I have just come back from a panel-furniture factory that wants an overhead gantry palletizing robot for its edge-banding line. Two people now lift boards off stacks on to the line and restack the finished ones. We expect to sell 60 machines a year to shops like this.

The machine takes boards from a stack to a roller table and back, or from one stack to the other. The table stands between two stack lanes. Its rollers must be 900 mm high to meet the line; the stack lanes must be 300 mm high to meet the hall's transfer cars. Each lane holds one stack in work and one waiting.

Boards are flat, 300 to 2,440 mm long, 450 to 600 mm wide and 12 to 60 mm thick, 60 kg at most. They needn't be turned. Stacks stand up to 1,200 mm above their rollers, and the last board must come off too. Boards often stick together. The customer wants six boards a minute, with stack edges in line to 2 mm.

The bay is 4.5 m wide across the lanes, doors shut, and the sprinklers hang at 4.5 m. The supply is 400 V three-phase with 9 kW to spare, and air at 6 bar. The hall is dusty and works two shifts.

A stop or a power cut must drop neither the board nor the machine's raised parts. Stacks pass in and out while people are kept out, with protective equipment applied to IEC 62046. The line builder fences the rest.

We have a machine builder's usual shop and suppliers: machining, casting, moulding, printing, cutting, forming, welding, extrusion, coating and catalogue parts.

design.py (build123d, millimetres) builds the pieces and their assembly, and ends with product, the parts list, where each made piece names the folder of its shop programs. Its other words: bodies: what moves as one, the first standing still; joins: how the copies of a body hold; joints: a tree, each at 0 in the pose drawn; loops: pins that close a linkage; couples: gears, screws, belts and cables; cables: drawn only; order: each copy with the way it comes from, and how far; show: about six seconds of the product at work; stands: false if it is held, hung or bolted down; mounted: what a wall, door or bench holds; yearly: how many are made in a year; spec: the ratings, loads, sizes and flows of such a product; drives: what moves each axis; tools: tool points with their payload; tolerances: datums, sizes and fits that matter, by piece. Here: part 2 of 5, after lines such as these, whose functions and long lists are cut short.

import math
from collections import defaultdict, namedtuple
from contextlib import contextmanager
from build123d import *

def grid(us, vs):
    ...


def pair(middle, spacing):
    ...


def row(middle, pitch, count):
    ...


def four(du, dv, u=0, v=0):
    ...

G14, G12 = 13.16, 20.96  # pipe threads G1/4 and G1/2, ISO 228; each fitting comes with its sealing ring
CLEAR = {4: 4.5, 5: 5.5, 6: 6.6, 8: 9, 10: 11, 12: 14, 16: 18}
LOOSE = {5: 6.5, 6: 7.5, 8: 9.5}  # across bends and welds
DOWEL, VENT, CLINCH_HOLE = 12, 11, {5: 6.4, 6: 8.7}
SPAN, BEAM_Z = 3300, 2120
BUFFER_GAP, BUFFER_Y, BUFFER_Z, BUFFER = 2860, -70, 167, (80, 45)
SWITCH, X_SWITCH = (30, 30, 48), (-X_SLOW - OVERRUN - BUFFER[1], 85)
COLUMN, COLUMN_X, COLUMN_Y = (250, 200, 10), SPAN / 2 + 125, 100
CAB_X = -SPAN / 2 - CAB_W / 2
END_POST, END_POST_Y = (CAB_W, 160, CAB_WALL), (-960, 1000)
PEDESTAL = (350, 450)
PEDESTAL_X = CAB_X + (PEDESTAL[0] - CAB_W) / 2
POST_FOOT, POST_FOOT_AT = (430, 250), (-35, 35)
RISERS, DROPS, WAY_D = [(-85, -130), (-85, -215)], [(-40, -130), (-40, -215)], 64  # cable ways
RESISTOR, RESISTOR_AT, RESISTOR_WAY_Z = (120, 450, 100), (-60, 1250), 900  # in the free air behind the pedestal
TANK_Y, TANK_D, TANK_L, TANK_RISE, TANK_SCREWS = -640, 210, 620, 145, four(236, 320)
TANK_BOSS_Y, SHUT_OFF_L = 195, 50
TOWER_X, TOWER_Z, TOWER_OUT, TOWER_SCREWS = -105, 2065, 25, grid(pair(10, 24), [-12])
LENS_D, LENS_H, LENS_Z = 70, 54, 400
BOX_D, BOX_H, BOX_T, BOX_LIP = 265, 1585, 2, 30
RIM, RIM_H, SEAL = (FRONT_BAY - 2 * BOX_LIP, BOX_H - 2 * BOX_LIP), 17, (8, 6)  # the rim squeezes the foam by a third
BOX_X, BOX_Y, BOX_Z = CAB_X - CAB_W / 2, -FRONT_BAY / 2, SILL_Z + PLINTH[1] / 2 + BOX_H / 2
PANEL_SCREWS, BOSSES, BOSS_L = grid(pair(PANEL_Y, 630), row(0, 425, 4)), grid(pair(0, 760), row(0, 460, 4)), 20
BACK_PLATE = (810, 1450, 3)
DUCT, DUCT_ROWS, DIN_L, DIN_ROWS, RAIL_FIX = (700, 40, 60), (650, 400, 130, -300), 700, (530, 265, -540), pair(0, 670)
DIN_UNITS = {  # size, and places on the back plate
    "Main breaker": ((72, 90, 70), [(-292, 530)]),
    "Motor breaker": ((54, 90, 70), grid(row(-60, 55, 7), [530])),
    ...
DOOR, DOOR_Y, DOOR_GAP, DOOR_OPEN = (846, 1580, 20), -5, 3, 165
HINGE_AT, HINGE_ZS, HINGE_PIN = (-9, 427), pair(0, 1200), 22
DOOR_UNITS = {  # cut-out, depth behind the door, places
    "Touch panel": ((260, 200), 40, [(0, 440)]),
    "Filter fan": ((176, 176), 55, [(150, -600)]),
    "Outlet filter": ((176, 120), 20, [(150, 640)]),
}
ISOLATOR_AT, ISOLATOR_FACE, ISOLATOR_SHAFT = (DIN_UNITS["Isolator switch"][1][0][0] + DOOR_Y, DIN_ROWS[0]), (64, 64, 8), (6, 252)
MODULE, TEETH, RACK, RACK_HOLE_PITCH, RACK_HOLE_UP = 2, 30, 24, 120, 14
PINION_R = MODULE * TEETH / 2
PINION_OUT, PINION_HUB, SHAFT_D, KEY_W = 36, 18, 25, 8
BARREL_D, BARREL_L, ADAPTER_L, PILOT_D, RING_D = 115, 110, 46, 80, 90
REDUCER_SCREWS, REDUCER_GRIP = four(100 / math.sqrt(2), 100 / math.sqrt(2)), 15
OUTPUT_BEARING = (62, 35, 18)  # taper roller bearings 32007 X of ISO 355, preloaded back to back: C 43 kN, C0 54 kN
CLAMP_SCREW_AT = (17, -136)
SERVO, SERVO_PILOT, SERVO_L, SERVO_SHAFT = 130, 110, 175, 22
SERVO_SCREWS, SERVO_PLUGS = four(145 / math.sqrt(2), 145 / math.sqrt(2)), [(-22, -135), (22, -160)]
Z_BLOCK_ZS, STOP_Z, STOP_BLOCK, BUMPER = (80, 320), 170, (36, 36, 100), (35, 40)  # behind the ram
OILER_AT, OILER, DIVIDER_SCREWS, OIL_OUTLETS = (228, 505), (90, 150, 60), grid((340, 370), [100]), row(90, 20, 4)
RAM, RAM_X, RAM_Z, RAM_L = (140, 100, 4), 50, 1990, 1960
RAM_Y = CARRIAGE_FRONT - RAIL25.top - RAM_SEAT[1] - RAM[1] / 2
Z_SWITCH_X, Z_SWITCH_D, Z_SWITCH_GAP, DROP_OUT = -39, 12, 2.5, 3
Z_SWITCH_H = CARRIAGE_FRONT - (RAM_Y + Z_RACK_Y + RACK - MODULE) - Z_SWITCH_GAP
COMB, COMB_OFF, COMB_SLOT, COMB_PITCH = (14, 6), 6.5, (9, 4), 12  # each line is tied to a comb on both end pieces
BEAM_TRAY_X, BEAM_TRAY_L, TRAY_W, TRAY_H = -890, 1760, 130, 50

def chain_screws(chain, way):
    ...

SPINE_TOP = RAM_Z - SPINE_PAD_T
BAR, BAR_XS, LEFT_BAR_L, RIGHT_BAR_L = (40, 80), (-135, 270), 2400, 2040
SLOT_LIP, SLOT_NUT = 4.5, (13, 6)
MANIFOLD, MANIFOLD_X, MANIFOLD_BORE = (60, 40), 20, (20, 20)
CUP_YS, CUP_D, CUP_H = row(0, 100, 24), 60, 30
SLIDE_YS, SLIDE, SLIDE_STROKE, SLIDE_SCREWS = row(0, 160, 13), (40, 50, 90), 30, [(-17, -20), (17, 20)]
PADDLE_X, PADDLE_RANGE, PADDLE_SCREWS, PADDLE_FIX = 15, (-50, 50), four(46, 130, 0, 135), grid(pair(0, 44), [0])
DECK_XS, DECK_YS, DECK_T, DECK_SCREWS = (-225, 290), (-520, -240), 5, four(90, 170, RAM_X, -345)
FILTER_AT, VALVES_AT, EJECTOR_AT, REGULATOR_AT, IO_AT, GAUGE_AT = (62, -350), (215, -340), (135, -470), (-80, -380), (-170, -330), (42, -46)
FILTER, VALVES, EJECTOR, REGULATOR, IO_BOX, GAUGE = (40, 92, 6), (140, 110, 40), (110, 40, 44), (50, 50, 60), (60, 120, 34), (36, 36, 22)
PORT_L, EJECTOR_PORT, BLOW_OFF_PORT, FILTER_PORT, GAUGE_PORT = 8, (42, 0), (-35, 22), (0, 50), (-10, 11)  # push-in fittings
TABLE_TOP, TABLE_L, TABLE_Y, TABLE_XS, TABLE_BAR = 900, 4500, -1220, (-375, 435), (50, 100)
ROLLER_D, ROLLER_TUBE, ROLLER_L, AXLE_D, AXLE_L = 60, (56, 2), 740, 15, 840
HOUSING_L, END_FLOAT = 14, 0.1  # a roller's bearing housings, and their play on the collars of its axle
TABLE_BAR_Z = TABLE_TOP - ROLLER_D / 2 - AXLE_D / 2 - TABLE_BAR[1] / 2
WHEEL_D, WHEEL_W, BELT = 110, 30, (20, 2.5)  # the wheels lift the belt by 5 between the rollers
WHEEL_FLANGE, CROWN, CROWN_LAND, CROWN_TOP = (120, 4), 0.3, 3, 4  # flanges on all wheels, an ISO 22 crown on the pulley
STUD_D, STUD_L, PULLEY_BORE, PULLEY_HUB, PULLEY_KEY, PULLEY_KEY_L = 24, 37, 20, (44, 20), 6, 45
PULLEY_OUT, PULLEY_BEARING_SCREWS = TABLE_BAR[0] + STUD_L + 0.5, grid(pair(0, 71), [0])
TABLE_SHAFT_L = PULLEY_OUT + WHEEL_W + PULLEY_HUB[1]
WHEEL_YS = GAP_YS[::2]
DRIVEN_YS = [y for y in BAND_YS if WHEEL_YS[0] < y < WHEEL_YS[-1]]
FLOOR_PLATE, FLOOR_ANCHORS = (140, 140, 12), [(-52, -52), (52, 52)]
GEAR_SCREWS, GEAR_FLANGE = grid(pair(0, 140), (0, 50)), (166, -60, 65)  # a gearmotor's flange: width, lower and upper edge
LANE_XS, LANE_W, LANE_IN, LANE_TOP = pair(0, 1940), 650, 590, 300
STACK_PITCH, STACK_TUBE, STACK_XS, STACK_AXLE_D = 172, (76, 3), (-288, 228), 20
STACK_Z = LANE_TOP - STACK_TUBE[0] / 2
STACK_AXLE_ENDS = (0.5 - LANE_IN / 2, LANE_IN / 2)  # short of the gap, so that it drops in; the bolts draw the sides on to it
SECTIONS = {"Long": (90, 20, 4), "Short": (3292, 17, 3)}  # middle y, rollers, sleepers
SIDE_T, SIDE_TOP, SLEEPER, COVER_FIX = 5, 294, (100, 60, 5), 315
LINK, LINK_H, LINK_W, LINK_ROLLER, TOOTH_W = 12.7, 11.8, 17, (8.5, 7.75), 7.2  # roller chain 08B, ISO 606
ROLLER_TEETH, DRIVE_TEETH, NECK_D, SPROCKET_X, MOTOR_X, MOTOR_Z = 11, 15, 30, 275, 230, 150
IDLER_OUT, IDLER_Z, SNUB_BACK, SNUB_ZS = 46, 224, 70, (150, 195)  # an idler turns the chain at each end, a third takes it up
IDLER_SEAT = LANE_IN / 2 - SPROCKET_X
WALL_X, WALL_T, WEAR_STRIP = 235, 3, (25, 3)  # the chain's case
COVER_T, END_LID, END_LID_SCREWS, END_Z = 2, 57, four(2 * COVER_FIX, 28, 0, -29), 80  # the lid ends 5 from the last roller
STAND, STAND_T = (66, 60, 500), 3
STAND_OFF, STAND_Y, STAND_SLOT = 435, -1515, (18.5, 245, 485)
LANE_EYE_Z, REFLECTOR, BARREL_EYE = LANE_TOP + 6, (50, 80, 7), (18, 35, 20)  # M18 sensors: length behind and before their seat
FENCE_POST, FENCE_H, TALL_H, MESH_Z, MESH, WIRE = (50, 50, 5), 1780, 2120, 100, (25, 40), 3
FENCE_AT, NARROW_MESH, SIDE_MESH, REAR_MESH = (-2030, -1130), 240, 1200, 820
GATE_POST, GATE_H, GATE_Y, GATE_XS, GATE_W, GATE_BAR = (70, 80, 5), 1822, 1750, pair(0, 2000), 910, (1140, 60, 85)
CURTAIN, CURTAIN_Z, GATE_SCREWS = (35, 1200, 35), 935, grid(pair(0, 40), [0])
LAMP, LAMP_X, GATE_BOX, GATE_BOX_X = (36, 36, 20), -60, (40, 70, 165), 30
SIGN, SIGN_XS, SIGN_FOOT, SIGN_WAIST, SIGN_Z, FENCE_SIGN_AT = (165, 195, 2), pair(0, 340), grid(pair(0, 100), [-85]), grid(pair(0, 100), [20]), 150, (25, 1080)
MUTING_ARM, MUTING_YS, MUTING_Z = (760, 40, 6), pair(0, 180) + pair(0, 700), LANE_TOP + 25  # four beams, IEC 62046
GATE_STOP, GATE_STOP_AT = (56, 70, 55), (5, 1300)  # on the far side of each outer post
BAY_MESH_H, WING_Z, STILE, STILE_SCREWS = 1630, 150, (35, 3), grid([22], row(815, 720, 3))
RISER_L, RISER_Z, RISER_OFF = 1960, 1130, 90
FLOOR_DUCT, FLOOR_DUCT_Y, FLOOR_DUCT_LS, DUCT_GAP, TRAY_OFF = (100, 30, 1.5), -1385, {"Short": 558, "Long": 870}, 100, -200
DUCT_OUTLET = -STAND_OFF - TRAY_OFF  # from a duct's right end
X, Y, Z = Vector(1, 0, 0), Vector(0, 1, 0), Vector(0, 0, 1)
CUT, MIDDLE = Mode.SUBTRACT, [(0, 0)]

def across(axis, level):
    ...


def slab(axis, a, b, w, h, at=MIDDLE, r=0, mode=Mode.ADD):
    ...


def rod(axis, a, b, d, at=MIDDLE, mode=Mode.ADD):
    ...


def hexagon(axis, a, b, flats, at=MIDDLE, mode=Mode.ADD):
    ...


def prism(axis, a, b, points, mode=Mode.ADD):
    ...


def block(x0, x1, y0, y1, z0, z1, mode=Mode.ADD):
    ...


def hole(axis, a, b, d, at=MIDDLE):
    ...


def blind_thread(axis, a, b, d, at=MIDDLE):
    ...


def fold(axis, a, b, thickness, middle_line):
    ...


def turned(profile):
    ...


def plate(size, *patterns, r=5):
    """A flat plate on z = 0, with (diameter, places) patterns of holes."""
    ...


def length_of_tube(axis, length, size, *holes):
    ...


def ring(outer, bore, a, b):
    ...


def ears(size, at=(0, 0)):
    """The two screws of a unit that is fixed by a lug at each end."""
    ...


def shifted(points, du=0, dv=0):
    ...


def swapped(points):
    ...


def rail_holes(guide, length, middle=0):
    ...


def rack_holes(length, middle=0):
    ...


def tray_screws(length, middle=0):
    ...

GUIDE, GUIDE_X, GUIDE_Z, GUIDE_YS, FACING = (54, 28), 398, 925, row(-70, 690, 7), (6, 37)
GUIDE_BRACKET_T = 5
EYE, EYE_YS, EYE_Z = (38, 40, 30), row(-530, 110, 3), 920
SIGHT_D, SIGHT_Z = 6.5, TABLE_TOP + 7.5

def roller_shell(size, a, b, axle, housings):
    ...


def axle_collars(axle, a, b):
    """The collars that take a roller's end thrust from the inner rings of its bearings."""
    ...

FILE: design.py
def wheel_rim(crown=0):
    """The flanged rim of a belt wheel, as (radius, z) from its back to its front."""
    r, (flange, t) = WHEEL_D / 2, WHEEL_FLANGE
    half = [(flange / 2, 0), (flange / 2, t), (r - crown, t)] + [(r - crown, t + CROWN_LAND), (r, (WHEEL_W - CROWN_TOP) / 2)] * (crown > 0)
    return half + [(radius, WHEEL_W - z) for radius, z in half[::-1]]


def make_drive_pulley():
    hub, end = PULLEY_HUB[0] / 2, WHEEL_W + PULLEY_HUB[1]
    with BuildPart() as p:
        turned([(0, 0), *wheel_rim(CROWN), (hub, WHEEL_W), (hub, end - 1), (hub - 1, end), (0, end)])
        hole("Z", 0, end, PULLEY_BORE)
        block(0, PULLEY_BORE / 2 + 2.8, -PULLEY_KEY / 2, PULLEY_KEY / 2, 0, end, CUT)  # keyway DIN 6885
        hole("X", 0, hub, 5, [(0, end - PULLEY_HUB[1] / 2)])
    return p.part


def guide_profile():
    """Outline and void of the guide rail: a box with two flutes on top."""
    x, z = GUIDE[0] / 2, GUIDE[1] / 2
    top = [point for u in (12, -12) for point in ((u + 4, z), (u + 3, z - 2), (u - 3, z - 2), (u - 4, z))]
    return [(-x, -z), (x, -z), (x, z - 2), (x - 2, z), *top, (-x, z)], [(6 - x, 6 - z), (x - 10, 6 - z), (x - 10, z - 6), (6 - x, z - 6)]


def make_guide_rail():
    outline, void = guide_profile()
    with BuildPart() as p:
        prism("Y", -TABLE_L / 2, TABLE_L / 2, outline)
        prism("Y", -TABLE_L / 2, TABLE_L / 2, void, CUT)
        hole("X", 0, GUIDE[0], 6, grid(GUIDE_YS, [0]))
        hole("X", 0, GUIDE[0], 5, [spot for y in EYE_YS for spot in swapped(ears(EYE, (EYE_Z - GUIDE_Z, y)))])
    return p.part


def make_guide_facing():
    with BuildPart() as p:
        slab("Y", -TABLE_L / 2, TABLE_L / 2, *FACING, [(0, (GUIDE[1] - FACING[1]) / 2)])
        hole("X", *pair(0, FACING[0]), SIGHT_D, grid(EYE_YS, [SIGHT_Z - GUIDE_Z]))
    return p.part


def make_guide_bracket():
    x, z = GUIDE_X + GUIDE[0] / 2 - TABLE_XS[1] - TABLE_BAR[0] / 2, GUIDE_Z - TABLE_BAR_Z - TABLE_BAR[1] / 4
    with BuildPart() as p:
        t = GUIDE_BRACKET_T
        fold("Y", -20, 20, t, [(t / 2, -18), (t / 2, 50), (x + t / 2, 50), (x + t / 2, z + 11)])
        hole("X", 0, t, LOOSE[8])
        hole("X", x, x + t, LOOSE[6], [(0, z)])
    return p.part


# Stack conveyors

def cover_screws(rollers):
    return row(0, 2 * STACK_PITCH, (rollers + 1) // 2)


def last_roller(rollers):
    return (rollers - 1) * STACK_PITCH / 2


def sleeper_ys(section):
    _, rollers, sleepers = SECTIONS[section]
    return row(0, 2 * last_roller(rollers) / (sleepers - 1), sleepers)


def pitch_radius(teeth):
    return LINK / 2 / math.sin(math.pi / teeth)


def round_of(items):
    """Each item with the next one, and the last with the first."""
    return list(zip(items, items[1:] + items[:1]))


def band_normals(discs):
    """The outward angle of each straight span of a band that runs clockwise round (y, z, radius) discs. A negative radius lies outside it."""
    return [math.atan2(b[1] - a[1], b[0] - a[0]) + math.acos((a[2] - b[2]) / math.dist(a[:2], b[:2])) for a, b in round_of(discs)]


def chain_wheels(rollers, snub_z):
    """Pitch circles along the chain: first and last roller, far idler, drive, take-up idler, near idler."""
    end, small, large = last_roller(rollers), pitch_radius(ROLLER_TEETH), pitch_radius(DRIVE_TEETH)
    return [(-end, STACK_Z, small), (end, STACK_Z, small), (end + IDLER_OUT, IDLER_Z, large), (end, MOTOR_Z, large),
            (end - SNUB_BACK, snub_z, -large), (-end - IDLER_OUT, IDLER_Z, large)]


def chain_pitches(rollers, snub_z):
    wheels = chain_wheels(rollers, snub_z)
    spans = [math.sqrt(math.dist(a[:2], b[:2]) ** 2 - (a[2] - b[2]) ** 2) for a, b in round_of(wheels)]
    wraps = [abs(b[2]) * math.acos(math.cos(arrive - leave)) for (_, b), (arrive, leave) in zip(round_of(wheels), round_of(band_normals(wheels)))]
    return sum(spans + wraps) / LINK


def chain_links(rollers):
    """The shortest even count that closes with the take-up slack."""
    return 2 * math.ceil(chain_pitches(rollers, SNUB_ZS[0]) / 2)


def taut_wheels(rollers):
    """The wheels with the take-up raised until a new chain is taut; more than two links of travel remain."""
    z = SNUB_ZS[0]
    for _ in range(6):
        z += (chain_links(rollers) - chain_pitches(rollers, z)) * LINK
    return chain_wheels(rollers, z)


def lane_side(rollers):
    half, mid, out, end = rollers * STACK_PITCH / 2, SIDE_T / 2, (LANE_W - LANE_IN) / 2, last_roller(rollers)
    lids = [way * (half + y) for x, y in END_LID_SCREWS if x > 0 for way in (-1, 1)]
    with BuildPart() as p:
        fold("Y", -half, half, SIDE_T, [(out, SLEEPER[1] + mid), (mid, SLEEPER[1] + mid), (mid, SIDE_TOP - mid), (out, SIDE_TOP - mid)])
        hole("X", 0, SIDE_T, CLEAR[10], grid(row(0, STACK_PITCH, rollers), [STACK_Z]) + grid(pair(0, 2 * (end + IDLER_OUT)), [IDLER_Z]))
        hole("Z", SIDE_TOP - SIDE_T, SIDE_TOP, 5, grid([COVER_FIX - LANE_IN / 2], cover_screws(rollers) + lids))
        slab("X", 0, SIDE_T, CLEAR[10], SNUB_ZS[1] - SNUB_ZS[0] + CLEAR[10], [(end - SNUB_BACK, sum(SNUB_ZS) / 2)], r=5, mode=CUT)
    return p.part


def make_long_side():
    return lane_side(SECTIONS["Long"][1])


def make_short_side():
    return lane_side(SECTIONS["Short"][1])


def chain_wall(rollers):
    half, notch, (w, _, top) = rollers * STACK_PITCH / 2, NECK_D + 4, GEAR_FLANGE
    ys = row(0, STACK_PITCH, rollers)
    with BuildPart() as p:
        block(0, WALL_T, -half, half, SLEEPER[1], SIDE_TOP)
        block(0, WALL_T, last_roller(rollers) - w / 2, half, SLEEPER[1], MOTOR_Z + top, CUT)  # the motor plate closes this corner
        hole("X", 0, WALL_T, notch, grid(ys, [STACK_Z]))
        slab("X", 0, WALL_T, notch, SIDE_TOP - STACK_Z, grid(ys, [(SIDE_TOP + STACK_Z) / 2]), mode=CUT)
    return p.part


def make_long_chain_wall():
    return chain_wall(SECTIONS["Long"][1])


def make_short_chain_wall():
    return chain_wall(SECTIONS["Short"][1])


def cover_length(rollers):
    return rollers * STACK_PITCH - 2 * (END_LID + 1)


def make_long_wear_strip():
    return plate((WEAR_STRIP[0], cover_length(SECTIONS["Long"][1]), WEAR_STRIP[1]), r=0)


def make_short_wear_strip():
    return plate((WEAR_STRIP[0], cover_length(SECTIONS["Short"][1]), WEAR_STRIP[1]), r=0)


def chain_cover(rollers):
    edge, mid = LANE_W / 2 + 3 - COVER_FIX, COVER_T / 2
    with BuildPart() as p:
        fold("Y", *pair(0, cover_length(rollers)), COVER_T, [(STACK_XS[1] + 5 - COVER_FIX, mid), (edge, mid), (edge, -30)])
        hole("Z", 0, COVER_T, LOOSE[5], grid([0], cover_screws(rollers)))
    return p.part


def make_long_cover():
    return chain_cover(SECTIONS["Long"][1])


def make_short_cover():
    return chain_cover(SECTIONS["Short"][1])


def make_sleeper():
    return length_of_tube("X", LANE_W, SLEEPER, ("Z", -SLEEPER[1], 0, CLEAR[12], [(LANE_W / 2, 0)]), ("Z", 0, SLEEPER[1], 32, [(LANE_W / 2, 0)]),
                          ("Z", 0, SLEEPER[1], 6, [(LANE_W / 2 + TRAY_OFF, 0)]))


def make_lane_end():
    mid = COVER_T / 2
    with BuildPart() as p:
        fold("X", *pair(0, LANE_W), COVER_T, [(-END_LID, mid), (COVER_T + mid, mid), (COVER_T + mid, END_Z - SIDE_TOP)])
        hole("Z", 0, COVER_T, LOOSE[5], END_LID_SCREWS)
    return p.part


def make_motor_plate():
    with BuildPart() as p:
        block(*pair(0, GEAR_FLANGE[0]), SLEEPER[1] - MOTOR_Z, GEAR_FLANGE[2], 0, 10)
        hole("Z", 0, 10, 70)  # the drive sprocket passes through
        hole("Z", 0, 10, 8, GEAR_SCREWS)
    return p.part


def make_stack_roller_tube():
    return roller_shell(STACK_TUBE, *STACK_XS, STACK_AXLE_D, STACK_XS[:1])


def make_stack_axle():
    ends = STACK_AXLE_ENDS
    with BuildPart() as p:
        rod("Z", *ends, STACK_AXLE_D)
        axle_collars(STACK_AXLE_D, *STACK_XS)
        slab("Z", ends[1] - 9, ends[1], 3, STACK_AXLE_D, grid(pair(0, STACK_AXLE_D), [0]), mode=CUT)  # flats for a 17 spanner
        for z, way in zip(ends, (1, -1)):
            blind_thread("Z", z, z + way * 18, 10)
    return p.part


def channel(size, high):
    """An upright folded channel, open toward +x."""
    deep, wide, t = size
    x, y = (t - deep) / 2, (wide - t) / 2
    fold("Z", 0, high, t, [(deep / 2, -y), (x, -y), (x, y), (deep / 2, y)])


def make_sensor_stand():
    (deep, wide, high), (slot, low, top), floor = STAND, STAND_SLOT, FLOOR_PLATE[2]
    with BuildPart() as p:
        channel((deep, wide, STAND_T), high - floor)
        fillet(p.edges().filter_by(Axis.Y).group_by(Axis.Z)[-1].group_by(Axis.X)[-1], 20)
        slab("X", -deep / 2, 0, slot, top - low, [(0, (low + top) / 2 - floor)], r=9, mode=CUT)
    return p.part


# Guards

def make_fence_post():
    return length_of_tube("Z", FENCE_H - FLOOR_PLATE[2], FENCE_POST, ("Y", -FENCE_POST[1], 0, 5, grid([0], tray_screws(RISER_L, RISER_Z - FLOOR_PLATE[2]))))


def make_tall_post():
    return length_of_tube("Z", TALL_H - FLOOR_PLATE[2], FENCE_POST)


def make_tall_post_cap():
    return plate((*FENCE_POST[:2], 8), (6, MIDDLE), r=4.5)


def make_fence_stile():
    return length_of_tube("Z", FENCE_H - MESH_Z, (30, 30, 2))


def make_fence_rail():
    return length_of_tube("X", REAR_MESH, (20, 30, 2))


def make_wing_stile():
    leg, t = STILE
    with BuildPart() as p:
        fold("Z", 0, BAY_MESH_H, t, [(leg, t / 2), (t / 2, t / 2), (t / 2, leg)])
        hole("Y", 0, t, LOOSE[6], STILE_SCREWS)
    return p.part


def make_gate_post():
    (deep, wide, _), floor = GATE_POST, FLOOR_PLATE[2]
    with BuildPart() as p:
        channel(GATE_POST, GATE_H - floor)  # its flanges shield the light curtain from the stacks
        hole("X", -deep, 0, 5, ears(CURTAIN, (0, CURTAIN_Z - floor)))
        hole("Y", -wide, wide, 5, shifted(ears(GATE_STOP, GATE_STOP_AT), 0, -floor))
        slab("Y", -wide, wide, 12, 110, [(0, GATE_H - floor - 75)], r=5, mode=CUT)
    return p.part


def make_muting_arm():
    return plate(MUTING_ARM, (BARREL_EYE[0] + 0.5, grid(MUTING_YS, [0])), (CLEAR[10], MIDDLE), r=10)  # the middle hole clears the curtain's screw


def make_gate_post_cap():
    return plate((*GATE_POST[:2], 8), (8, GATE_SCREWS), r=4.5)


def make_gate_bar():
    length, deep, high = GATE_BAR
    with BuildPart() as p:
        fold("X", -length / 2, length / 2, 3, [(deep / 2, 1.5), (-deep / 2, 1.5), (-deep / 2, high)])
        fillet(p.edges().filter_by(Axis.Y).group_by(Axis.Z)[-1], 30)
        hole("Z", 0, 3, LOOSE[8], [spot for x in pair(0, GATE_W) for spot in shifted(GATE_SCREWS, x)])
        hole("Z", 0, 3, CLINCH_HOLE[5], swapped(ears(LAMP, (0, LAMP_X)) + ears(GATE_BOX, (0, GATE_BOX_X))))
        hole("Y", -deep, 0, CLEAR[6], [spot for x in SIGN_XS for spot in shifted(SIGN_FOOT, x, SIGN_Z)])
    return p.part


def make_sign_plate():
    return plate(SIGN, (CLEAR[6], SIGN_FOOT + SIGN_WAIST))


# Standard parts

def make_cap_screw(d, length):
    with BuildPart() as p:
        rod("Z", -length, 0, d)
        rod("Z", 0, d, {4: 7, 5: 8.5, 6: 10, 8: 13, 10: 16}[d])
        hexagon("Z", 0.45 * d, d, {4: 3, 5: 4, 6: 5, 8: 6, 10: 8}[d], mode=CUT)
    return p.part


def make_button_screw(length):
    with BuildPart() as p:
        turned([(0, -length), (3, -length), (3, 0), (5.25, 0), (5.25, 0.5), (4.5, 1.7), (2.5, 3.3), (0, 3.3)])
        hexagon("Z", 1.3, 3.3, 4, mode=CUT)
    return p.part


def make_hex_bolt(d, length):
    flats, high = {8: (13, 5.3), 10: (16, 6.4), 12: (18, 7.5), 16: (24, 10)}[d]
    with BuildPart() as p:
        rod("Z", -length, 0, d)
        hexagon("Z", 0, high, flats)
    return p.part


def make_low_screw():
    with BuildPart() as p:
        rod("Z", -8, 0, 5)
        rod("Z", 0, 1.5, 9)
        hexagon("Z", -0.5, 1.5, 3, mode=CUT)
    return p.part


def make_floor_anchor(d, grip):
    with BuildPart() as p:
        rod("Z", -grip, d + 6, d)
        rod("Z", 0, 3, 2 * d)
        hexagon("Z", 3, d + 2, 1.5 * d)
    return p.part


def make_set_screw(d, length):
    with BuildPart() as p:
        rod("Z", -length, 0, d)
        hexagon("Z", -0.6 * d, 0, d / 2, mode=CUT)
    return p.part


def make_nut(d, flats, high):
    with BuildPart() as p:
        hexagon("Z", 0, high, flats)
        hole("Z", 0, high, d)
    return p.part


def make_dowel(d, length):
    with BuildPart() as p:
        rod("Z", 0, length, d)
        chamfer(p.edges().filter_by(GeomType.CIRCLE), d / 10)
    return p.part


def make_clinch_nut(d, outer, high):
    with BuildPart() as p:
        rod("Z", -0.9, 0, CLINCH_HOLE[d])
        rod("Z", 0, high, outer)
        hole("Z", -0.9, high, d)
    return p.part


def make_slot_nut():
    return plate((20, *SLOT_NUT), (8, MIDDLE), r=0)


def make_levelling_foot():
    with BuildPart() as p:
        turned([(0, 0), (55, 0), (55, 8), (20, 24), (10, 24), (10, 183), (0, 183)])
        hexagon("Z", 24, 40, 30)
    return p.part


def make_grommet(wall, d=WAY_D, skin=3):
    r = d / 2
    with BuildPart() as p:
        turned([(r - skin, -2), (r + 3, -2), (r + 3, 0), (r, 0), (r, wall), (r + 3, wall), (r + 3, wall + 2), (r - skin, wall + 2)])
    return p.part


def make_cable_entry(wall):
    with BuildPart() as p:
        add(make_grommet(wall))
        rod("Z", wall, wall + 14, WAY_D + 6)
        slab("Z", wall, wall + 14, 30, 50, r=8, mode=CUT)
    return p.part


def make_end_buffer():
    with BuildPart() as p:
        slab("Z", 0, BUFFER[1], BUFFER[0], BUFFER[0], r=6)
        chamfer(p.edges().group_by(Axis.Z)[-1], 3)
        rod("Z", -11, 0, 12)
    return p.part


def make_ram_bumper():
    with BuildPart() as p:
        rod("Z", 0, BUMPER[1], BUMPER[0])
        rod("Z", -10, 0, 8)
    return p.part


# Guides, racks and pinions

def rail_section(guide, play=0):
    w, h = guide.width / 2 + play, guide.height + play
    half = [(w, 0), (w, 0.35 * h), (w - 3, 0.5 * h), (w - 3, 0.6 * h - play), (w, 0.75 * h - 2 * play), (w, h - 2), (w - 2, h)]
    return half + [(-y, z) for y, z in half[::-1]]


def make_rail(guide, length):
    spots = grid(rail_holes(guide, length), [0])
    with BuildPart() as p:
        prism("X", -length / 2, length / 2, rail_section(guide))
        hole("Z", 0, guide.height, CLEAR[guide.screw], spots)
        hole("Z", guide.height - guide.sink[1], guide.height, guide.sink[0], spots)
    return p.part


def make_guide_block(guide):
    half = guide.block_l / 2
    with BuildPart() as p:
        block(13 - half, half - 13, -guide.block_w / 2, guide.block_w / 2, 6, guide.top)
        block(-half, half, 1 - guide.block_w / 2, guide.block_w / 2 - 1, 6.5, guide.top - 1)  # return caps and wipers
        prism("X", -half, half, rail_section(guide, 0.04), CUT)
        hole("Z", guide.top - 12, guide.top, guide.screw, four(guide.holes, guide.holes))
    return p.part


def make_rack(length, mesh):
    """Pitch line on z = 0, teeth downward, with a gap at x = mesh."""
    pitch, flank = math.pi * MODULE, math.tan(math.radians(20))
    first = (mesh + length / 2 - pitch) % pitch + pitch - length / 2
    tip, root = pitch / 4 + 0.04 + MODULE * flank, pitch / 4 + 0.04 - 1.25 * MODULE * flank
    gaps = [first + k * pitch for k in range(int((length / 2 - first) / pitch))]
    teeth = [point for x in gaps for point in ((x - tip, -MODULE), (x - root, 1.25 * MODULE), (x + root, 1.25 * MODULE), (x + tip, -MODULE))]
    spots = grid(rack_holes(length), [RACK_HOLE_UP])
    with BuildPart() as p:
        prism("Y", 0, RACK, [(-length / 2, -MODULE), *teeth, (length / 2, -MODULE), (length / 2, RACK - MODULE), (-length / 2, RACK - MODULE)])
        hole("Y", 0, RACK, CLEAR[6], spots)
        hole("Y", 0, 7, 11, spots)
    return p.part


def make_pinion():
    base = PINION_R * math.cos(math.radians(20))
    involute = lambda r: math.sqrt(max(r * r / base ** 2 - 1, 0)) - math.acos(min(base / r, 1))
    half = lambda r: math.pi / TEETH / 2 - 0.04 / PINION_R + involute(PINION_R) - involute(r)
    radii = [PINION_R + MODULE * k for k in (-1.25, -0.9, 0, 1)]
    flank = lambda k, way: [(r * math.cos(a), r * math.sin(a)) for r in radii for a in [2 * math.pi * k / TEETH + way * half(r)]]
    end = PINION_OUT + RACK
    with BuildPart() as p:
        with BuildSketch(Plane.XY.offset(PINION_OUT)):
            with BuildLine():
                for k in range(TEETH):
                    up, down, following = flank(k, -1), flank(k, 1), flank(k + 1, -1)
                    ThreePointArc(*up[1:])
                    Line(up[3], down[3])
                    ThreePointArc(*down[:0:-1])
                    Polyline(down[1], down[0], *following[:2])
            make_face()
        extrude(amount=RACK)
        rod("Z", PINION_HUB, PINION_OUT, 48)
        hole("Z", PINION_HUB, end, SHAFT_D)
        block(0, SHAFT_D / 2 + 3.3, -KEY_W / 2, KEY_W / 2, PINION_HUB, end, CUT)  # keyway DIN 6885
        hole("X", 0, 24, 5, [(0, (PINION_HUB + PINION_OUT) / 2)])
    return p.part


# Planetary reducers: mounting face on z = 0, output upward

def make_reducer_housing():
    with BuildPart() as p:
        turned([(17.6, 4), (PILOT_D / 2 - 0.5, 4), (PILOT_D / 2 - 0.01, 3.5), (PILOT_D / 2 - 0.01, 0), (BARREL_D / 2, 0), (BARREL_D / 2, -BARREL_L), (18, -BARREL_L),
                (18, -100), (RING_D / 2 + 0.2, -100), (RING_D / 2 + 0.2, -50), (31, -50), (31, -2), (17.6, -2)])
        hole("Z", -18, 0, 8, REDUCER_SCREWS)
    return p.part


def make_reducer_bearing():
    outer, bore, width = OUTPUT_BEARING
    return ring(outer, bore + 0.04, 0, width)


def make_reducer_adapter():
    back = -BARREL_L - ADAPTER_L
    with BuildPart() as p:
        slab("Z", back, -BARREL_L, SERVO, SERVO, r=8)
        hole("Z", back, -BARREL_L, 60)
        hole("Z", back, back + 5, SERVO_PILOT)
        hole("Z", back, back + 16, 8, SERVO_SCREWS)
        hole("Y", 0, SERVO / 2, 12, [CLAMP_SCREW_AT])  # way in to the clamp screw
    return p.part


def make_planet_carrier(ratio):
    sun = RING_D / (ratio - 1)
    planets = [((RING_D + sun) / 4 * math.cos(a), (RING_D + sun) / 4 * math.sin(a)) for a in row(0, 2 * math.pi / 3, 3)]
    with BuildPart() as p:
        turned([(0, -64), (43, -64), (43, -52), (17.5, -52), (17.5, PINION_HUB), (SHAFT_D / 2, PINION_HUB), (SHAFT_D / 2, PINION_OUT + RACK - 1),
                (SHAFT_D / 2 - 1, PINION_OUT + RACK), (0, PINION_OUT + RACK)])
        block(0, SHAFT_D / 2 + 3, -KEY_W / 2, KEY_W / 2, PINION_HUB + 2, PINION_OUT + RACK - 3)
        rod("Z", -66, -64, 12, planets)
        rod("Z", -92, -66, (RING_D - sun) / 2 - 0.4, planets)
    return p.part


def make_sun_shaft(ratio):
    with BuildPart() as p:
        rod("Z", -101, -64.2, RING_D / (ratio - 1))
        rod("Z", -150, -101, 35.8)
        rod("Z", -150, -122, 52)
        hole("Z", -150, -108, SERVO_SHAFT)
        block(0, 26, -0.75, 0.75, -150, -116, CUT)
        hole("Y", -26, 0, 6, [CLAMP_SCREW_AT])
        hole("Y", 0, 8, CLEAR[6], [CLAMP_SCREW_AT])
        hole("Y", 8, 26, 11, [CLAMP_SCREW_AT])
    return p.part


# Servo motors: flange on z = 0, shaft upward, plugs toward +x

def make_servo_housing():
    with BuildPart() as p:
        slab("Z", -SERVO_L, -12, SERVO, SERVO)
        chamfer(p.edges().filter_by(Axis.Z), 14)
        slab("Z", -SERVO_L, -12, 44, 44, four(SERVO, SERVO), r=8, mode=CUT)
        slab("Z", -12, 0, SERVO, SERVO, r=8)
        rod("Z", 0, 4, SERVO_PILOT - 0.02)
        hole("Z", -12, 0, CLEAR[8], SERVO_SCREWS)
        hole("Z", -160, -18, 112)
        hole("Z", -SERVO_L, -3, 52)
        hole("Z", -3, 4, 25.2)
        for y, z in SERVO_PLUGS:
            block(SERVO / 2, SERVO / 2 + 30, y - 13, y + 13, z - 13, z + 13)
            rod("Z", z, z + 55, 24, [(SERVO / 2 + 17, y)])
    return p.part


def make_servo_rotor():
    with BuildPart() as p:
        turned([(0, -195), (5, -195), (5, -175), (12.5, -175), (12.5, -120), (34, -120), (34, -25), (12.5, -25), (12.5, 5),
                (SERVO_SHAFT / 2, 5), (SERVO_SHAFT / 2, 45), (SERVO_SHAFT / 2 - 1, 46), (0, 46)])
    return p.part


def make_encoder_cover():
    with BuildPart() as p:
        rod("Z", -SERVO_L - 42, -SERVO_L, 96)
        fillet(p.edges().sort_by(Axis.Z)[0], 10)
        hole("Z", -SERVO_L - 36, -SERVO_L, 86)
    return p.part


# Cable chains: a link runs from its hole at the origin to its pin at x = pitch, and bends toward +z

def outer_cheeks(chain, length):
    for way in (-1, 1):
        a, b = way * (chain.width / 2 - 4), way * chain.width / 2
        rod("Y", a, b, chain.height)
        slab("Y", a, b, length, chain.height, [(length / 2, 0)])
        hole("Y", a, b, 14.2)


def inner_cheeks(chain, start, pin):
    for way in (-1, 1):
        a, b = way * (chain.width / 2 - 8), way * (chain.width / 2 - 4.2)
        rod("Y", a, b, chain.height, [(pin, 0)])
        slab("Y", a, b, pin - start, chain.height, [((start + pin) / 2, 0)])
        rod("Y", a, way * (chain.width / 2 - 1), 14, [(pin, 0)])


def make_chain_link(chain):
    r, mid = chain.height / 2, chain.pitch / 2
    with BuildPart() as p:
        outer_cheeks(chain, chain.pitch - r / 2)
        hole("Y", -chain.width, chain.width, chain.height + 2, [(chain.pitch, 0)])
        inner_cheeks(chain, r + 1, chain.pitch)
        slab("X", mid - 8, mid + 8, chain.width, chain.height)
        slab("X", mid - 8, mid + 8, chain.width - 16, chain.height - 10, mode=CUT)
    return p.part


def tie_comb(chain, way):
    (length, t), wide = COMB, chain.width - 4
    a, b = way * COMB_OFF, way * (COMB_OFF + t)
    slab("Z", a, b, length, wide, [(way * (chain.end + length / 2), 0)])
    slab("Z", a, b, *COMB_SLOT, grid([way * (chain.end + length - COMB_SLOT[0] / 2)], row(0, COMB_PITCH, wide // COMB_PITCH - 1)), mode=CUT)


def make_chain_anchor(chain):
    r = chain.height / 2
    with BuildPart() as p:
        inner_cheeks(chain, -chain.end, 0)
        block(-chain.end, -r - 4, 4.2 - chain.width / 2, chain.width / 2 - 4.2, -r - 0.5, 4.5 - r)
        hole("Z", -r - 1, 0, CLEAR[6], chain_screws(chain, -1))
        tie_comb(chain, -1)
    return p.part


def make_chain_tow_end(chain):
    r = chain.height / 2
    with BuildPart() as p:
        outer_cheeks(chain, chain.end)
        block(r + 4, chain.end, -chain.width / 2, chain.width / 2, r - 4.5, r + 0.5)
        hole("Z", 0, r + 1, CLEAR[6], chain_screws(chain, 1))
        tie_comb(chain, 1)
    return p.part


# Pneumatics

def make_suction_cup():
    r = CUP_D / 2
    with BuildPart() as p:
        turned([(3, 8), (G14 / 2, 8), (G14 / 2, 0), (11, 0), (11, -7), (24, -12), (15, -19), (r, 2 - CUP_H), (r, -CUP_H),
                (r - 2, -CUP_H), (11, -19), (19, -12.5), (3, -9)])
    return p.part


def make_hose_nipple():
    with BuildPart() as p:
        rod("Z", -10, 30, G14)
        hexagon("Z", 0, 7, 19)
        hole("Z", -10, 30, 9)
    return p.part


def make_oil_divider():
    with BuildPart() as p:
        block(-15, 135, -15, 15, 0, 18)
        hexagon("Z", 18, 32, 12, grid(OIL_OUTLETS, [0]))
        hole("Z", 0, 18, CLEAR[8], shifted(DIVIDER_SCREWS, *[-v for v in DIVIDER_SCREWS[0]]))
    return p.part


def make_cup_cylinder():
    w, deep, high = SLIDE
    with BuildPart() as p:
        slab("Z", -35, high - 35, w, deep, r=4)
        hole("Z", -25, SLIDE_STROKE - 13, 20)
        hole("Z", -35, -25, 12.1)
        hole("X", -w / 2, w / 2, CLEAR[6], SLIDE_SCREWS)
        rod("Z", high - 35, high - 25, 12, grid([0], pair(0, 26)))
    return p.part


def make_cup_rod():
    nose = -BAR[1] / 2 - MANIFOLD[1]
    with BuildPart() as p:
        hexagon("Z", nose, nose + 13, 24)
        rod("Z", nose + 13, -25, 12)
        rod("Z", -25, -13, 19.9)
        hole("Z", nose, nose + 10, G14)
        hole("Z", nose, -16, 5.5)
    return p.part


def make_paddle_cylinder():
    with BuildPart() as p:
        slab("Z", 50, 215, 58, 38, r=4)
        block(-26, 26, -19, 9, -28, 50)
        hole("Z", -28, 215, 8.1, grid(pair(0, 30), [0]))
        hole("Z", 115 + PADDLE_RANGE[0], 130 + PADDLE_RANGE[1], 20)
        hole("Z", -28, 75, 8.1)
        hole("Y", -19, 19, CLEAR[6], PADDLE_SCREWS)
        rod("Y", -31, -19, 12, [(0, 62), (0, 180)])
        for z in (78, 168):  # seams between the barrel and its end caps
            with BuildPart(mode=CUT):
                slab("Z", z, z + 2, 58, 38)
                slab("Z", z, z + 2, 55, 35, r=3, mode=CUT)
    return p.part


def make_paddle_rods():
    with BuildPart() as p:
        slab("Z", -90, -80, 58, 26, r=3)
        rod("Z", -80, 270, 8, grid(pair(0, 30), [0]))
        rod("Z", -80, 115, 8)
        rod("Z", 115, 130, 19.9)
        hole("Z", -90, -80, 5, PADDLE_FIX)
    return p.part


def cased(size):
    """A case on z = 0 with a fixing lug at each end."""
    w, h, deep = size
    slab("Z", 0, deep, w, h, r=3)
    slab("Z", 0, 3, min(w - 8, 40), h + 32, r=3)
    hole("Z", 0, 3, CLEAR[5], ears(size))


def make_cased_unit(size):
    with BuildPart() as p:
        cased(size)
        slab("Z", size[2] - 1, size[2], 0.6 * size[0], size[1] - 12, mode=CUT)
    return p.part


def make_drive_unit(size):
    w, h, deep = size
    with BuildPart() as p:
        cased(size)
        slab("Y", -h / 2, h / 2, 4, deep / 4, grid(row(0, 9, int(w / 9) - 1), [6 + deep / 8]), mode=CUT)  # heat sink
        slab("Z", deep - 2, deep, 0.6 * w, 25, [(0, h / 2 - 25)], mode=CUT)
        slab("Z", deep, deep + 10, 16, 50, grid(pair(0, w / 2), [40 - h / 2]))  # plugs
    return p.part


def make_vacuum_filter():
    with BuildPart() as p:
        cased(FILTER)
        turned([(0, 6), (40, 6), (40, 105), (45, 105), (45, 135), (40, 150), (26, 160), (0, 160), (0, 155), (25, 155), (37, 140), (37, 12), (0, 12)])
        rod("Y", -40 - PORT_L, -38, 11, [FILTER_PORT])  # to the vacuum switch, on the cups' side of the element
        hole("Y", -40 - PORT_L, 0, 4, [FILTER_PORT])
    return p.part


def make_vacuum_ejector():
    with BuildPart() as p:
        add(make_cased_unit(EJECTOR))
        rod("Z", EJECTOR[2], EJECTOR[2] + PORT_L, 14, [EJECTOR_PORT])
        rod("Y", 0, EJECTOR[1] / 2 + PORT_L, 14, [BLOW_OFF_PORT])
    return p.part


def make_vacuum_switch():
    with BuildPart() as p:
        add(make_cased_unit(GAUGE))
        rod("X", 0, GAUGE[0] / 2 + PORT_L, 11, [GAUGE_PORT])
    return p.part


def make_valve_island():
    with BuildPart() as p:
        cased(VALVES)
        slab("Z", VALVES[2], VALVES[2] + 50, 18, VALVES[1] - 16, grid(row(0, 22, 6), [0]), r=2)
        rod("Y", -VALVES[1] / 2 - 10, 0, 12, grid((-55, -33, 33, 55), [22]))
    return p.part


def make_regulator():
    with BuildPart() as p:
        cased(REGULATOR)
        rod("Z", REGULATOR[2], REGULATOR[2] + 50, 36)
        rod("Y", -REGULATOR[1] / 2 - 3, 0, 36, [(0, 38)])
    return p.part


def make_board_sensor():
    with BuildPart() as p:
        slab("X", -16, 0, 36, 44, [(0, -13)], r=3)
        hole("X", -16, 0, CLEAR[5], grid(pair(0, 24), [0]))
        hole("X", -16, -8, 9.5, grid(pair(0, 24), [0]))
    return p.part


def make_air_valve(thread, reach, d, length, bore):
    with BuildPart() as p:
        rod("Z", -reach, 0, thread)
        hexagon("Z", 0, 8, d)
        rod("Z", 8, length, d - 1)
        hole("Z", -reach, *bore)
    return p.part


TANK_BOSSES = pair(TANK_RISE, TANK_D + 14)

def make_air_receiver():
    with BuildPart() as p:
        rod("Y", -TANK_L / 2, TANK_L / 2, TANK_D, [(0, TANK_RISE)])
        fillet(p.edges().filter_by(GeomType.CIRCLE), 80)
        for y in pair(0, TANK_L - 180):
            rod("Y", y - 4, y + 4, TANK_D + 4, [(0, TANK_RISE)])  # girth seams
        for y in {y for _, y in TANK_SCREWS}:
            fold("Y", y - 20, y + 20, 4, [(-132, 2), (-95, 2), (-60, 80), (60, 80), (95, 2), (132, 2)])
        rod("Y", -TANK_L / 2 - 20, TANK_L / 2 + 20, 28, [(0, TANK_RISE)])  # end sockets, the one at -Y with G1/2
        rod("Z", *TANK_BOSSES, 24, [(0, TANK_BOSS_Y)])
        with BuildPart(mode=CUT) as room:
            rod("Y", 3 - TANK_L / 2, TANK_L / 2 - 3, TANK_D - 6, [(0, TANK_RISE)])
            fillet(room.edges().filter_by(GeomType.CIRCLE), 77)
        hole("Y", -TANK_L, TANK_L, 9, [(0, TANK_RISE)])
        hole("Y", -TANK_L / 2 - 20, -TANK_L / 2 - 6, G12, [(0, TANK_RISE)])
        hole("Z", *TANK_BOSSES, G14, [(0, TANK_BOSS_Y)])
        hole("Z", 0, 4, CLEAR[6], TANK_SCREWS)
    return p.part


# Electrical units

def make_tower_bracket():
    with BuildPart() as p:
        slab("Y", -6, 0, 50, 60, [(10, 0)], r=6)
        block(-28, 20, -TOWER_OUT - 18, -1, 18, 45)
        rod("Z", 45, 65, 36, [(-12, -TOWER_OUT)])
        hole("Y", -6, 0, CLEAR[6], TOWER_SCREWS)
    return p.part


def make_tower_base():
    with BuildPart() as p:
        turned([(0, -28), (16, -28), (LENS_D / 2, -18), (LENS_D / 2, 0), (0, 0)])
    return p.part


def make_tower_lens():
    r = LENS_D / 2
    with BuildPart() as p:
        turned([(r - 3, 0), (r, 0), (r, LENS_H - 3), (r - 2, LENS_H), (0, LENS_H), (0, LENS_H - 3), (r - 3, LENS_H - 3)])
    return p.part


def make_muting_lamp():
    with BuildPart() as p:
        cased(LAMP)
        rod("Z", LAMP[2], 390, 18)
        rod("Z", 390, 470, 40)
    return p.part


def make_beacon():
    with BuildPart() as p:
        add(plate((64, 40, 3), (CLEAR[8], GATE_SCREWS)))
        turned([(0, 3), (9, 3), (9, 340), (35, 355), (35, 410), (28, 420), (0, 420)])
    return p.part


def make_gate_stop():
    top = GATE_STOP[2]
    with BuildPart() as p:
        cased(GATE_STOP)
        turned([(0, top), (10, top), (10, top + 13), (20, top + 13), (20, top + 21), (12, top + 27), (0, top + 27)])
    return p.part


def make_photocell():
    with BuildPart() as p:
        add(make_cased_unit(EYE))
        rod("Z", -8, 0, 6, [(SIGHT_Z - EYE_Z, 0)])  # lens
    return p.part


def make_z_switch():
    with BuildPart() as p:
        cased(SWITCH)
        rod("Z", SWITCH[2], Z_SWITCH_H, Z_SWITCH_D)
    return p.part


def make_barrel_sensor():
    d, behind, before = BARREL_EYE
    with BuildPart() as p:
        rod("Z", -behind, before, d)
        hexagon("Z", -4, 0, 24)
        hole("Z", before - 1, before, d - 4)  # lens
    return p.part


def make_braking_resistor():
    w, h, deep = RESISTOR
    with BuildPart() as p:
        cased(RESISTOR)
        slab("Z", 3, deep - 2, w - 4, h - 60, mode=CUT)
        slab("Z", 25, 65, w - 60, h - 40)  # the sealed element in its guard
        slab("Z", deep - 2, deep, w - 30, 6, grid([0], row(0, 16, 23)), mode=CUT)
    return p.part


def make_din_rail():
    half = [(12.5, 1), (12.5, 7.5), (17.5, 7.5), (17.5, 6.5), (13.5, 6.5), (13.5, 0)]  # top hat 35 x 7.5, EN 60715
    with BuildPart() as p:
        prism("X", -DIN_L / 2, DIN_L / 2, half + [(-y, z) for y, z in half[::-1]])
        hole("Z", 0, 1, CLEAR[5], grid(RAIL_FIX, [0]))
    return p.part


def make_din_unit(size):
    w, h, deep = size
    with BuildPart() as p:
        slab("Z", 4, deep - 18, w, h)
        slab("Z", deep - 18, deep, w, h / 2)
        slab("Z", 6.5, 7.5, w, 35, mode=CUT)
        slab("Z", 4, 6.5, w, 33.8, mode=CUT)
        hole("Z", deep - 24, deep - 18, 7, grid(row(0, 15, w // 15), pair(0, 0.75 * h)))  # terminals
    return p.part


def make_wire_duct():
    length, w, high = DUCT
    with BuildPart() as p:
        slab("Z", 0, high, length, w)
        slab("Z", 2, high, length, w - 4, mode=CUT)
        slab("Z", 12, high, 10, w, grid(row(0, 25, 27), [0]), mode=CUT)
        hole("Z", 0, 2, CLEAR[5], grid(RAIL_FIX, [0]))
    return p.part


def make_door_unit(name, slats=0):
    (w, h), deep, _ = DOOR_UNITS[name]
    with BuildPart() as p:
        slab("Z", -deep, 0, w - 0.4, h - 0.4)
        slab("Z", 0, 7, w + 34, h + 34, r=6)
        hole("Z", 0, 7, CLEAR[6], four(w + 18, h + 18))
        if slats:
            slab("Z", -deep, 0, w - 8, h - 8, mode=CUT)
            slab("Z", 0, 7, w - 16, 7, grid([0], row(0, 14, slats)), mode=CUT)
        else:
            slab("Z", 6, 7, w - 30, h - 40, mode=CUT)
    return p.part


def make_door_seal():
    with BuildPart() as p:
        slab("Z", 0, SEAL[1], RIM[0] + SEAL[0], RIM[1] + SEAL[0])
        slab("Z", 0, SEAL[1], RIM[0] - SEAL[0], RIM[1] - SEAL[0], mode=CUT)
    return p.part


def through_door(length=14):
    """Bezel and M22 neck of a panel device."""
    rod("Z", 0, 5, 30)
    rod("Z", -length, 0, 22)


def make_stop_button():
    with BuildPart() as p:
        through_door()
        turned([(0, 5), (10, 5), (10, 18), (20, 18), (20, 26), (12, 32), (0, 32)])
    return p.part


def make_isolator_handle():
    with BuildPart() as p:
        cased(ISOLATOR_FACE)
        slab("Z", ISOLATOR_FACE[2], 32, 12, 56, r=4)
        rod("Z", -24, 0, 22)
        slab("Z", -24, -6, ISOLATOR_SHAFT[0] + 2, ISOLATOR_SHAFT[0] + 2, mode=CUT)
    return p.part


def make_isolator_switch():
    size, (square, reach) = DIN_UNITS["Isolator switch"][0], ISOLATOR_SHAFT
    with BuildPart() as p:
        add(make_din_unit(size))
        slab("Z", size[2], reach, square, square)
    return p.part


def make_contact_block(w, h, deep):
    with BuildPart() as p:
        slab("Z", -deep, -BOX_T, w, h, r=3)
        hole("Z", -16, 0, 22)
    return p.part


CAM_Z = -DOOR[2] - DOOR_GAP - BOX_T


def make_lock_case():
    with BuildPart() as p:
        through_door(-CAM_Z - 0.2)
        hole("Z", CAM_Z, 5, 12.1)
    return p.part


def make_lock_nut():
    with BuildPart() as p:
        hexagon("Z", -BOX_T - 6, -BOX_T, 27)
        hole("Z", -BOX_T - 6, -BOX_T, 22)
    return p.part


def make_lock_knob():
    with BuildPart() as p:
        rod("Z", CAM_Z, 5.1, 12)
        slab("Z", 5.1, 24, 14, 36, r=4)
        rod("Z", 5.1, 25, 20)
        slab("Z", 10, 25, 2, 9, mode=CUT)  # keyhole
        slab("Z", CAM_Z - 3.5, CAM_Z, 8, 8)
        hole("Z", CAM_Z - 4, CAM_Z + 10, 6)
    return p.part


def make_lock_cam():
    with BuildPart() as p:
        block(-9, 12, -9, 9, CAM_Z - 4, CAM_Z)
        half = [(9, CAM_Z - 4), (9, CAM_Z - 3), (2, CAM_Z)]  # ramps draw the door on to its seal
        prism("X", 12, 36, half + [(-y, z) for y, z in half[::-1]])
        slab("Z", CAM_Z - 4, CAM_Z, 8, 8, mode=CUT)
    return p.part


def make_hinge_pin_half():
    with BuildPart() as p:
        rod("Z", -40, 0, 14)
        rod("Z", 0, HINGE_PIN, 7)
        block(0, -HINGE_AT[0], -4, 4, -40, -1)
    return p.part


def make_hinge_socket_half():
    with BuildPart() as p:
        rod("Z", 0, 40, 14)
        block(-4, 4, DOOR_Y + DOOR[0] / 2 - HINGE_AT[1], 0, 1, 40)
        hole("Z", 0, HINGE_PIN + 2, 7.1)
    return p.part


# Conveyor parts

def tooth_ring(teeth, z=0):
    rod("Z", *pair(z, TOOTH_W), 2 * pitch_radius(teeth) - LINK_ROLLER[0])


def make_sprocket_cap():
    with BuildPart() as p:
        rod("Z", STACK_XS[1] - HOUSING_L, STACK_XS[1], STACK_TUBE[0] - 2 * STACK_TUBE[1])
        rod("Z", STACK_XS[1], SPROCKET_X + 10, NECK_D)
        tooth_ring(ROLLER_TEETH, SPROCKET_X)
        hole("Z", 0, LANE_IN / 2, STACK_AXLE_D + 0.1)
    return p.part


def make_drive_sprocket():
    with BuildPart() as p:
        tooth_ring(DRIVE_TEETH)
        rod("Z", -25, 0, 42)
        hole("Z", -25, TOOTH_W, SHAFT_D)
        block(0, SHAFT_D / 2 + 3.3, -KEY_W / 2, KEY_W / 2, -25, TOOTH_W, CUT)
        hole("X", 0, 21, 5, [(0, -15)])
    return p.part


def make_chain_idler():
    with BuildPart() as p:
        tooth_ring(DRIVE_TEETH)
        rod("Z", -9, 9, 40)
        hole("Z", -9, 9, 17.06)
    return p.part


def make_idler_stud():
    with BuildPart() as p:
        turned([(0, -12), (12, -12), (12, -9.1), (8.5, -9.1), (8.5, 9.1), (12, 9.1), (12, 11), (22, 11), (22, IDLER_SEAT), (0, IDLER_SEAT)])
        hole("Z", IDLER_SEAT - 18, IDLER_SEAT, 10)
    return p.part


def band_face(discs, outward):
    """What a band round the discs encloses, so far outside their rims."""
    discs = [(y, z, r + outward) for y, z, r in discs]
    rim = lambda disc, angle: (disc[0] + disc[2] * math.cos(angle), disc[1] + disc[2] * math.sin(angle))
    with BuildSketch(mode=Mode.PRIVATE) as s:
        with BuildLine():
            for (a, b), (leave, following) in zip(round_of(discs), round_of(band_normals(discs))):
                span = Line(rim(a, leave), rim(b, leave))
                TangentArc(span @ 1, rim(b, following), tangent=span % 1)
        make_face()
    return Plane.YZ * s.sketch


def make_roller_chain(rollers):
    wheels = taut_wheels(rollers)
    plates, core = (band_face(wheels, high / 2) - band_face(wheels, -high / 2) for high in (LINK_H, LINK_ROLLER[0]))
    with BuildPart() as p:
        extrude(plates, amount=LINK_W / 2, both=True)
        extrude(plates, amount=LINK_ROLLER[1] / 2, both=True, mode=CUT)
        extrude(core, amount=LINK_ROLLER[1] / 2, both=True)
    return p.part


def make_flat_belt():
    """Over each wheel and under each driven roller."""
    rise = TABLE_TOP - ROLLER_D / 2 - TABLE_BAR_Z + TABLE_BAR[1] / 4
    discs = sorted([(y, 0, WHEEL_D / 2) for y in WHEEL_YS] + [(y, rise, -BELT[1] - ROLLER_D / 2) for y in DRIVEN_YS])
    outer, inner = band_face(discs, BELT[1]), band_face(discs, 0)
    with BuildPart() as p:
        extrude(outer, amount=BELT[0] / 2, both=True)
        extrude(inner, amount=BELT[0] / 2, both=True, mode=CUT)
    return p.part


def make_belt_wheel():
    with BuildPart() as p:
        turned([(0, 0), *wheel_rim(), (0, WHEEL_W)])
        hole("Z", 0, WHEEL_W, AXLE_D + 0.06)
    return p.part


def make_pulley_bearing():
    with BuildPart() as p:
        slab("Z", 0, 10, 92, 26, r=12)
        rod("Z", 0, 18, 52)
        rod("Z", 18, 28, 32)
        hole("Z", 0, 28, PULLEY_BORE + 0.04)
        hole("Z", 0, 10, CLEAR[8], PULLEY_BEARING_SCREWS)
    return p.part


def make_gearmotor(shaft, side):
    with BuildPart() as p:
        block(*pair(0, GEAR_FLANGE[0]), *GEAR_FLANGE[1:], -10, 0)
        rod("Z", -50, -10, 90)
        slab("Z", -140, -50, 110, 140, [(0, -15)], r=20)
        rod("X", side * 50, side * 250, 116, [(-50, -100)])
        rod("X", side * 250, side * 300, 124, [(-50, -100)])
        hole("X", side * 65, side * 295, 100, [(-50, -100)])
        block(side * 120, side * 200, 0, 45, -140, -60)  # terminal box
        hole("Z", -130, 0, shaft + 0.1)
        hole("Z", -115, -85, 84)
        hole("Z", -10, 0, CLEAR[8], GEAR_SCREWS)
    return p.part


def worm_shaft(d, length):
    rod("Z", -129, length, d)
    rod("Z", -114.8, -85.2, 80)  # worm wheel


def make_stack_gearmotor_shaft():
    with BuildPart() as p:
        worm_shaft(SHAFT_D, 50)
        block(0, SHAFT_D / 2 + 3, -KEY_W / 2, KEY_W / 2, 22, 48)
    return p.part


def make_pulley_key():
    with BuildPart() as p:
        slab("Z", TABLE_SHAFT_L - 2 - PULLEY_KEY_L, TABLE_SHAFT_L - 2, PULLEY_KEY, PULLEY_KEY, [(PULLEY_BORE / 2 - 0.5, 0)])
    return p.part


def make_table_gearmotor_shaft():
    with BuildPart() as p:
        worm_shaft(PULLEY_BORE, TABLE_SHAFT_L)
        add(make_pulley_key(), mode=CUT)
    return p.part


# Welded wire

def make_mesh(width, height):
    """Upright wires with stiffening crimps, and cross wires behind them."""
    levels = row(height / 2, MESH[1], int(height / MESH[1]))
    crimps = levels[-3::-10]
    line = [(0, 0), *[point for z in crimps[::-1] for point in ((0, z - 30), (-16, z - 2), (-16, z + 2), (0, z + 30))], (0, height)]
    with BuildPart() as upright:
        prism("X", -WIRE / 2, WIRE / 2, line + [(y - WIRE, z) for y, z in line[::-1]])
    with BuildPart() as cross:
        block(-width / 2, width / 2, 0, WIRE, -WIRE / 2, WIRE / 2)
    return Compound([Pos(x, 0, 0) * upright.part.solid() for x in row(0, MESH[0], int(width / MESH[0]))]
                    + [Pos(0, -16 * (z in crimps), z) * cross.part.solid() for z in levels])


def make_wire_tray(length, fixings, aside=0, screw=6, high=TRAY_H):
    y = TRAY_W / 2
    with BuildPart() as p:
        slab("X", -length / 2, length / 2, 4, 4, grid(pair(0, 60), [2]) + grid(pair(0, TRAY_W - 4), (high / 2 + 2, high - 2)))
        spots = grid(row(0, 100, int(length / 100) + 1), [0])
        slab("Z", 0, 4, 4, TRAY_W, spots)
        slab("Z", 0, high, 4, 4, shifted(spots, 0, y - 2) + shifted(spots, 0, 2 - y))
        for x in fixings:
            block(x - 12, x + 12, min(-32, aside - 12), max(32, aside + 12), 0, 4)
        hole("Z", 0, 4, LOOSE[screw], grid(fixings, [aside]))
    return p.part


def make_conveyor_tray(fixings):
    return make_wire_tray(fixings[-1] - fixings[0] + 80, fixings)


def duct_anchors(length):
    return grid((60 - length, -60), [FLOOR_DUCT[0] / 2 + 14])


def make_floor_duct(length):
    """Its right end is x = 0. Signal leads lie in the front compartment, motor cables in the rear one."""
    w, h, t = FLOOR_DUCT
    with BuildPart() as p:
        slab("X", -length, 0, w, h, [(0, h / 2)], r=3)
        slab("Z", 0, 4, 24, 30, shifted(duct_anchors(length), 0, -2))
        rod("Y", -w / 2 - 6, -w / 2, 18, [(DUCT_OUTLET, h / 2)])  # outlet with its bush
        slab("X", -length, 0, (w - 3 * t) / 2, h - 2 * t, grid(pair(0, (w - t) / 2), [h / 2]), mode=CUT)
        hole("Y", -w, -w / 4, 10, [(DUCT_OUTLET, h / 2)])
        hole("Z", 0, 4, LOOSE[6], duct_anchors(length))
    return p.part


# Layout, written in the order of assembly

PLACES, BODIES = defaultdict(list), defaultdict(list, frame=[])
ORDER, JOINS, JOINTS, COUPLES, LOOPS, DRIVES, MOUNTED = [], [], [], [], [], [], []
_steps, _bodies = [ORDER], ["frame"]
HERE = Location()


def on(origin, up, along=None):
    return Plane(origin=origin, x_dir=along, z_dir=up).location


def heading(place, way=Z):
    return (place * Pos(way)).position - place.position


def point(place, *at):
    return (place * Pos(*at)).position


def rounded(vector):
    return [round(v, 5) + 0.0 for v in vector]


@contextmanager
def body(name):
    _bodies.append(name)
    yield
    _bodies.pop()


@contextmanager
def group(name, way, travel):
    """What is laid inside is built aside, then brought in as one."""
    _steps.append([])
    yield
    steps = _steps.pop()
    _steps[-1] += [{"group": name, "steps": steps}, {"put": ["@" + name], "from": rounded(way), "travel": travel}]


def lay(name, places, way=None, travel=60, floor=False, in_place=None, **joins):
    """Copies of a piece, in a step that comes from way; without one they come with the step before. joins: kind=partners."""
    copies = []
    for place in places if isinstance(places, list) else [places]:
        PLACES[name].append(place)
        copies.append(f"{name}-{len(PLACES[name])}")
    BODIES[_bodies[-1]] += copies
    MOUNTED.extend(copies * floor)
    if in_place:
        _steps[-1].append({"put": list(copies), "in_place": in_place})
    elif way is None:
        _steps[-1][-1]["put"] += copies
    else:
        _steps[-1].append({"put": list(copies), "from": rounded(way), "travel": travel})
    for kind, partners in joins.items():
        pairs = zip(copies, partners) if len(partners) == len(copies) else grid(copies, partners)
        JOINS.extend([a, b, kind] for a, b in pairs)
    return copies


def comes_by(*path):
    """The last step takes several straight moves, from its place outward."""
    _steps[-1][-1] = {"put": _steps[-1][-1]["put"], "path": list(path)}


def spots(points, level=0, at=HERE, way=Z):
    """Places for a pattern of a sketch across way, facing that way."""
    axis = "XYZ"[[abs(v) for v in way].index(1)]
    return [at * on(across(axis, level).from_local_coords(uv), way) for uv in points]


def fasten(name, points, level, at=HERE, way=Z, travel=60, **more):
    return lay(name, spots(points, level, at, way), heading(at, way), travel, **more)


def anchor(name, points, level, places, feet):
    for at, foot in zip(places, feet):
        fasten(name, points, level, at, travel=400, rests=[foot])


def fit_unit(name, size, places, screw="Cap screw M5x8", travel=60):
    copies = lay(name, places, heading(places[0]), travel)
    for place in places:
        fasten(screw, ears(size), 3, place)
    return copies


def joint(name, kind, carrier, at, axis, **more):
    JOINTS.append({"name": name, "type": kind, "on": carrier, "moves": more.pop("moves", name), "at": rounded(at), "axis": rounded(axis), **more})


def spindle(name, place):
    """A body that turns without end about the z axis of place."""
    joint(name, "hinge", _bodies[-1], place.position, heading(place))
    return body(name)


def placed(name, part):
    return [place * part for place in PLACES[name]]


ON_BEAM, ON_RAM, ON_HEAD, ON_BOX = Pos(0, 0, BEAM_Z), Pos(RAM_X, RAM_Y, RAM_Z), Pos(0, RAM_Y, 0), Pos(BOX_X, BOX_Y, BOX_Z)
ON_COLUMN, ON_SADDLE = Pos(COLUMN_X, COLUMN_Y), Pos(-COLUMN_X, COLUMN_Y)
ON_FEET = [Pos(CAB_X, y) * Pos(*POST_FOOT_AT) for y in END_POST_Y]
ON_PLATE = ON_BOX * on((BOX_D - BOX_T - BOSS_L - BACK_PLATE[2], 0, 0), -X, -Y)
ON_DOOR = ON_BOX * on((-DOOR_GAP - DOOR[2], DOOR_Y, 0), -X, -Y)
ON_RESISTOR = on((PEDESTAL_X + RESISTOR_AT[0], PEDESTAL[1], RESISTOR_AT[1]), Y, -X)
ON_DECK, ON_TABLE = ON_HEAD * Pos(0, 0, SPINE_TOP + DECK_T), Pos(0, TABLE_Y, 0)
ON_GAUGE = on((GAUGE_AT[0], DECK_YS[0], GAUGE_AT[1] - DECK_T), -Y, Z)  # from the deck
ON_TOWER = Pos(CAB_X + TOWER_X, END_POST_Y[0] - END_POST[1] / 2, TOWER_Z)
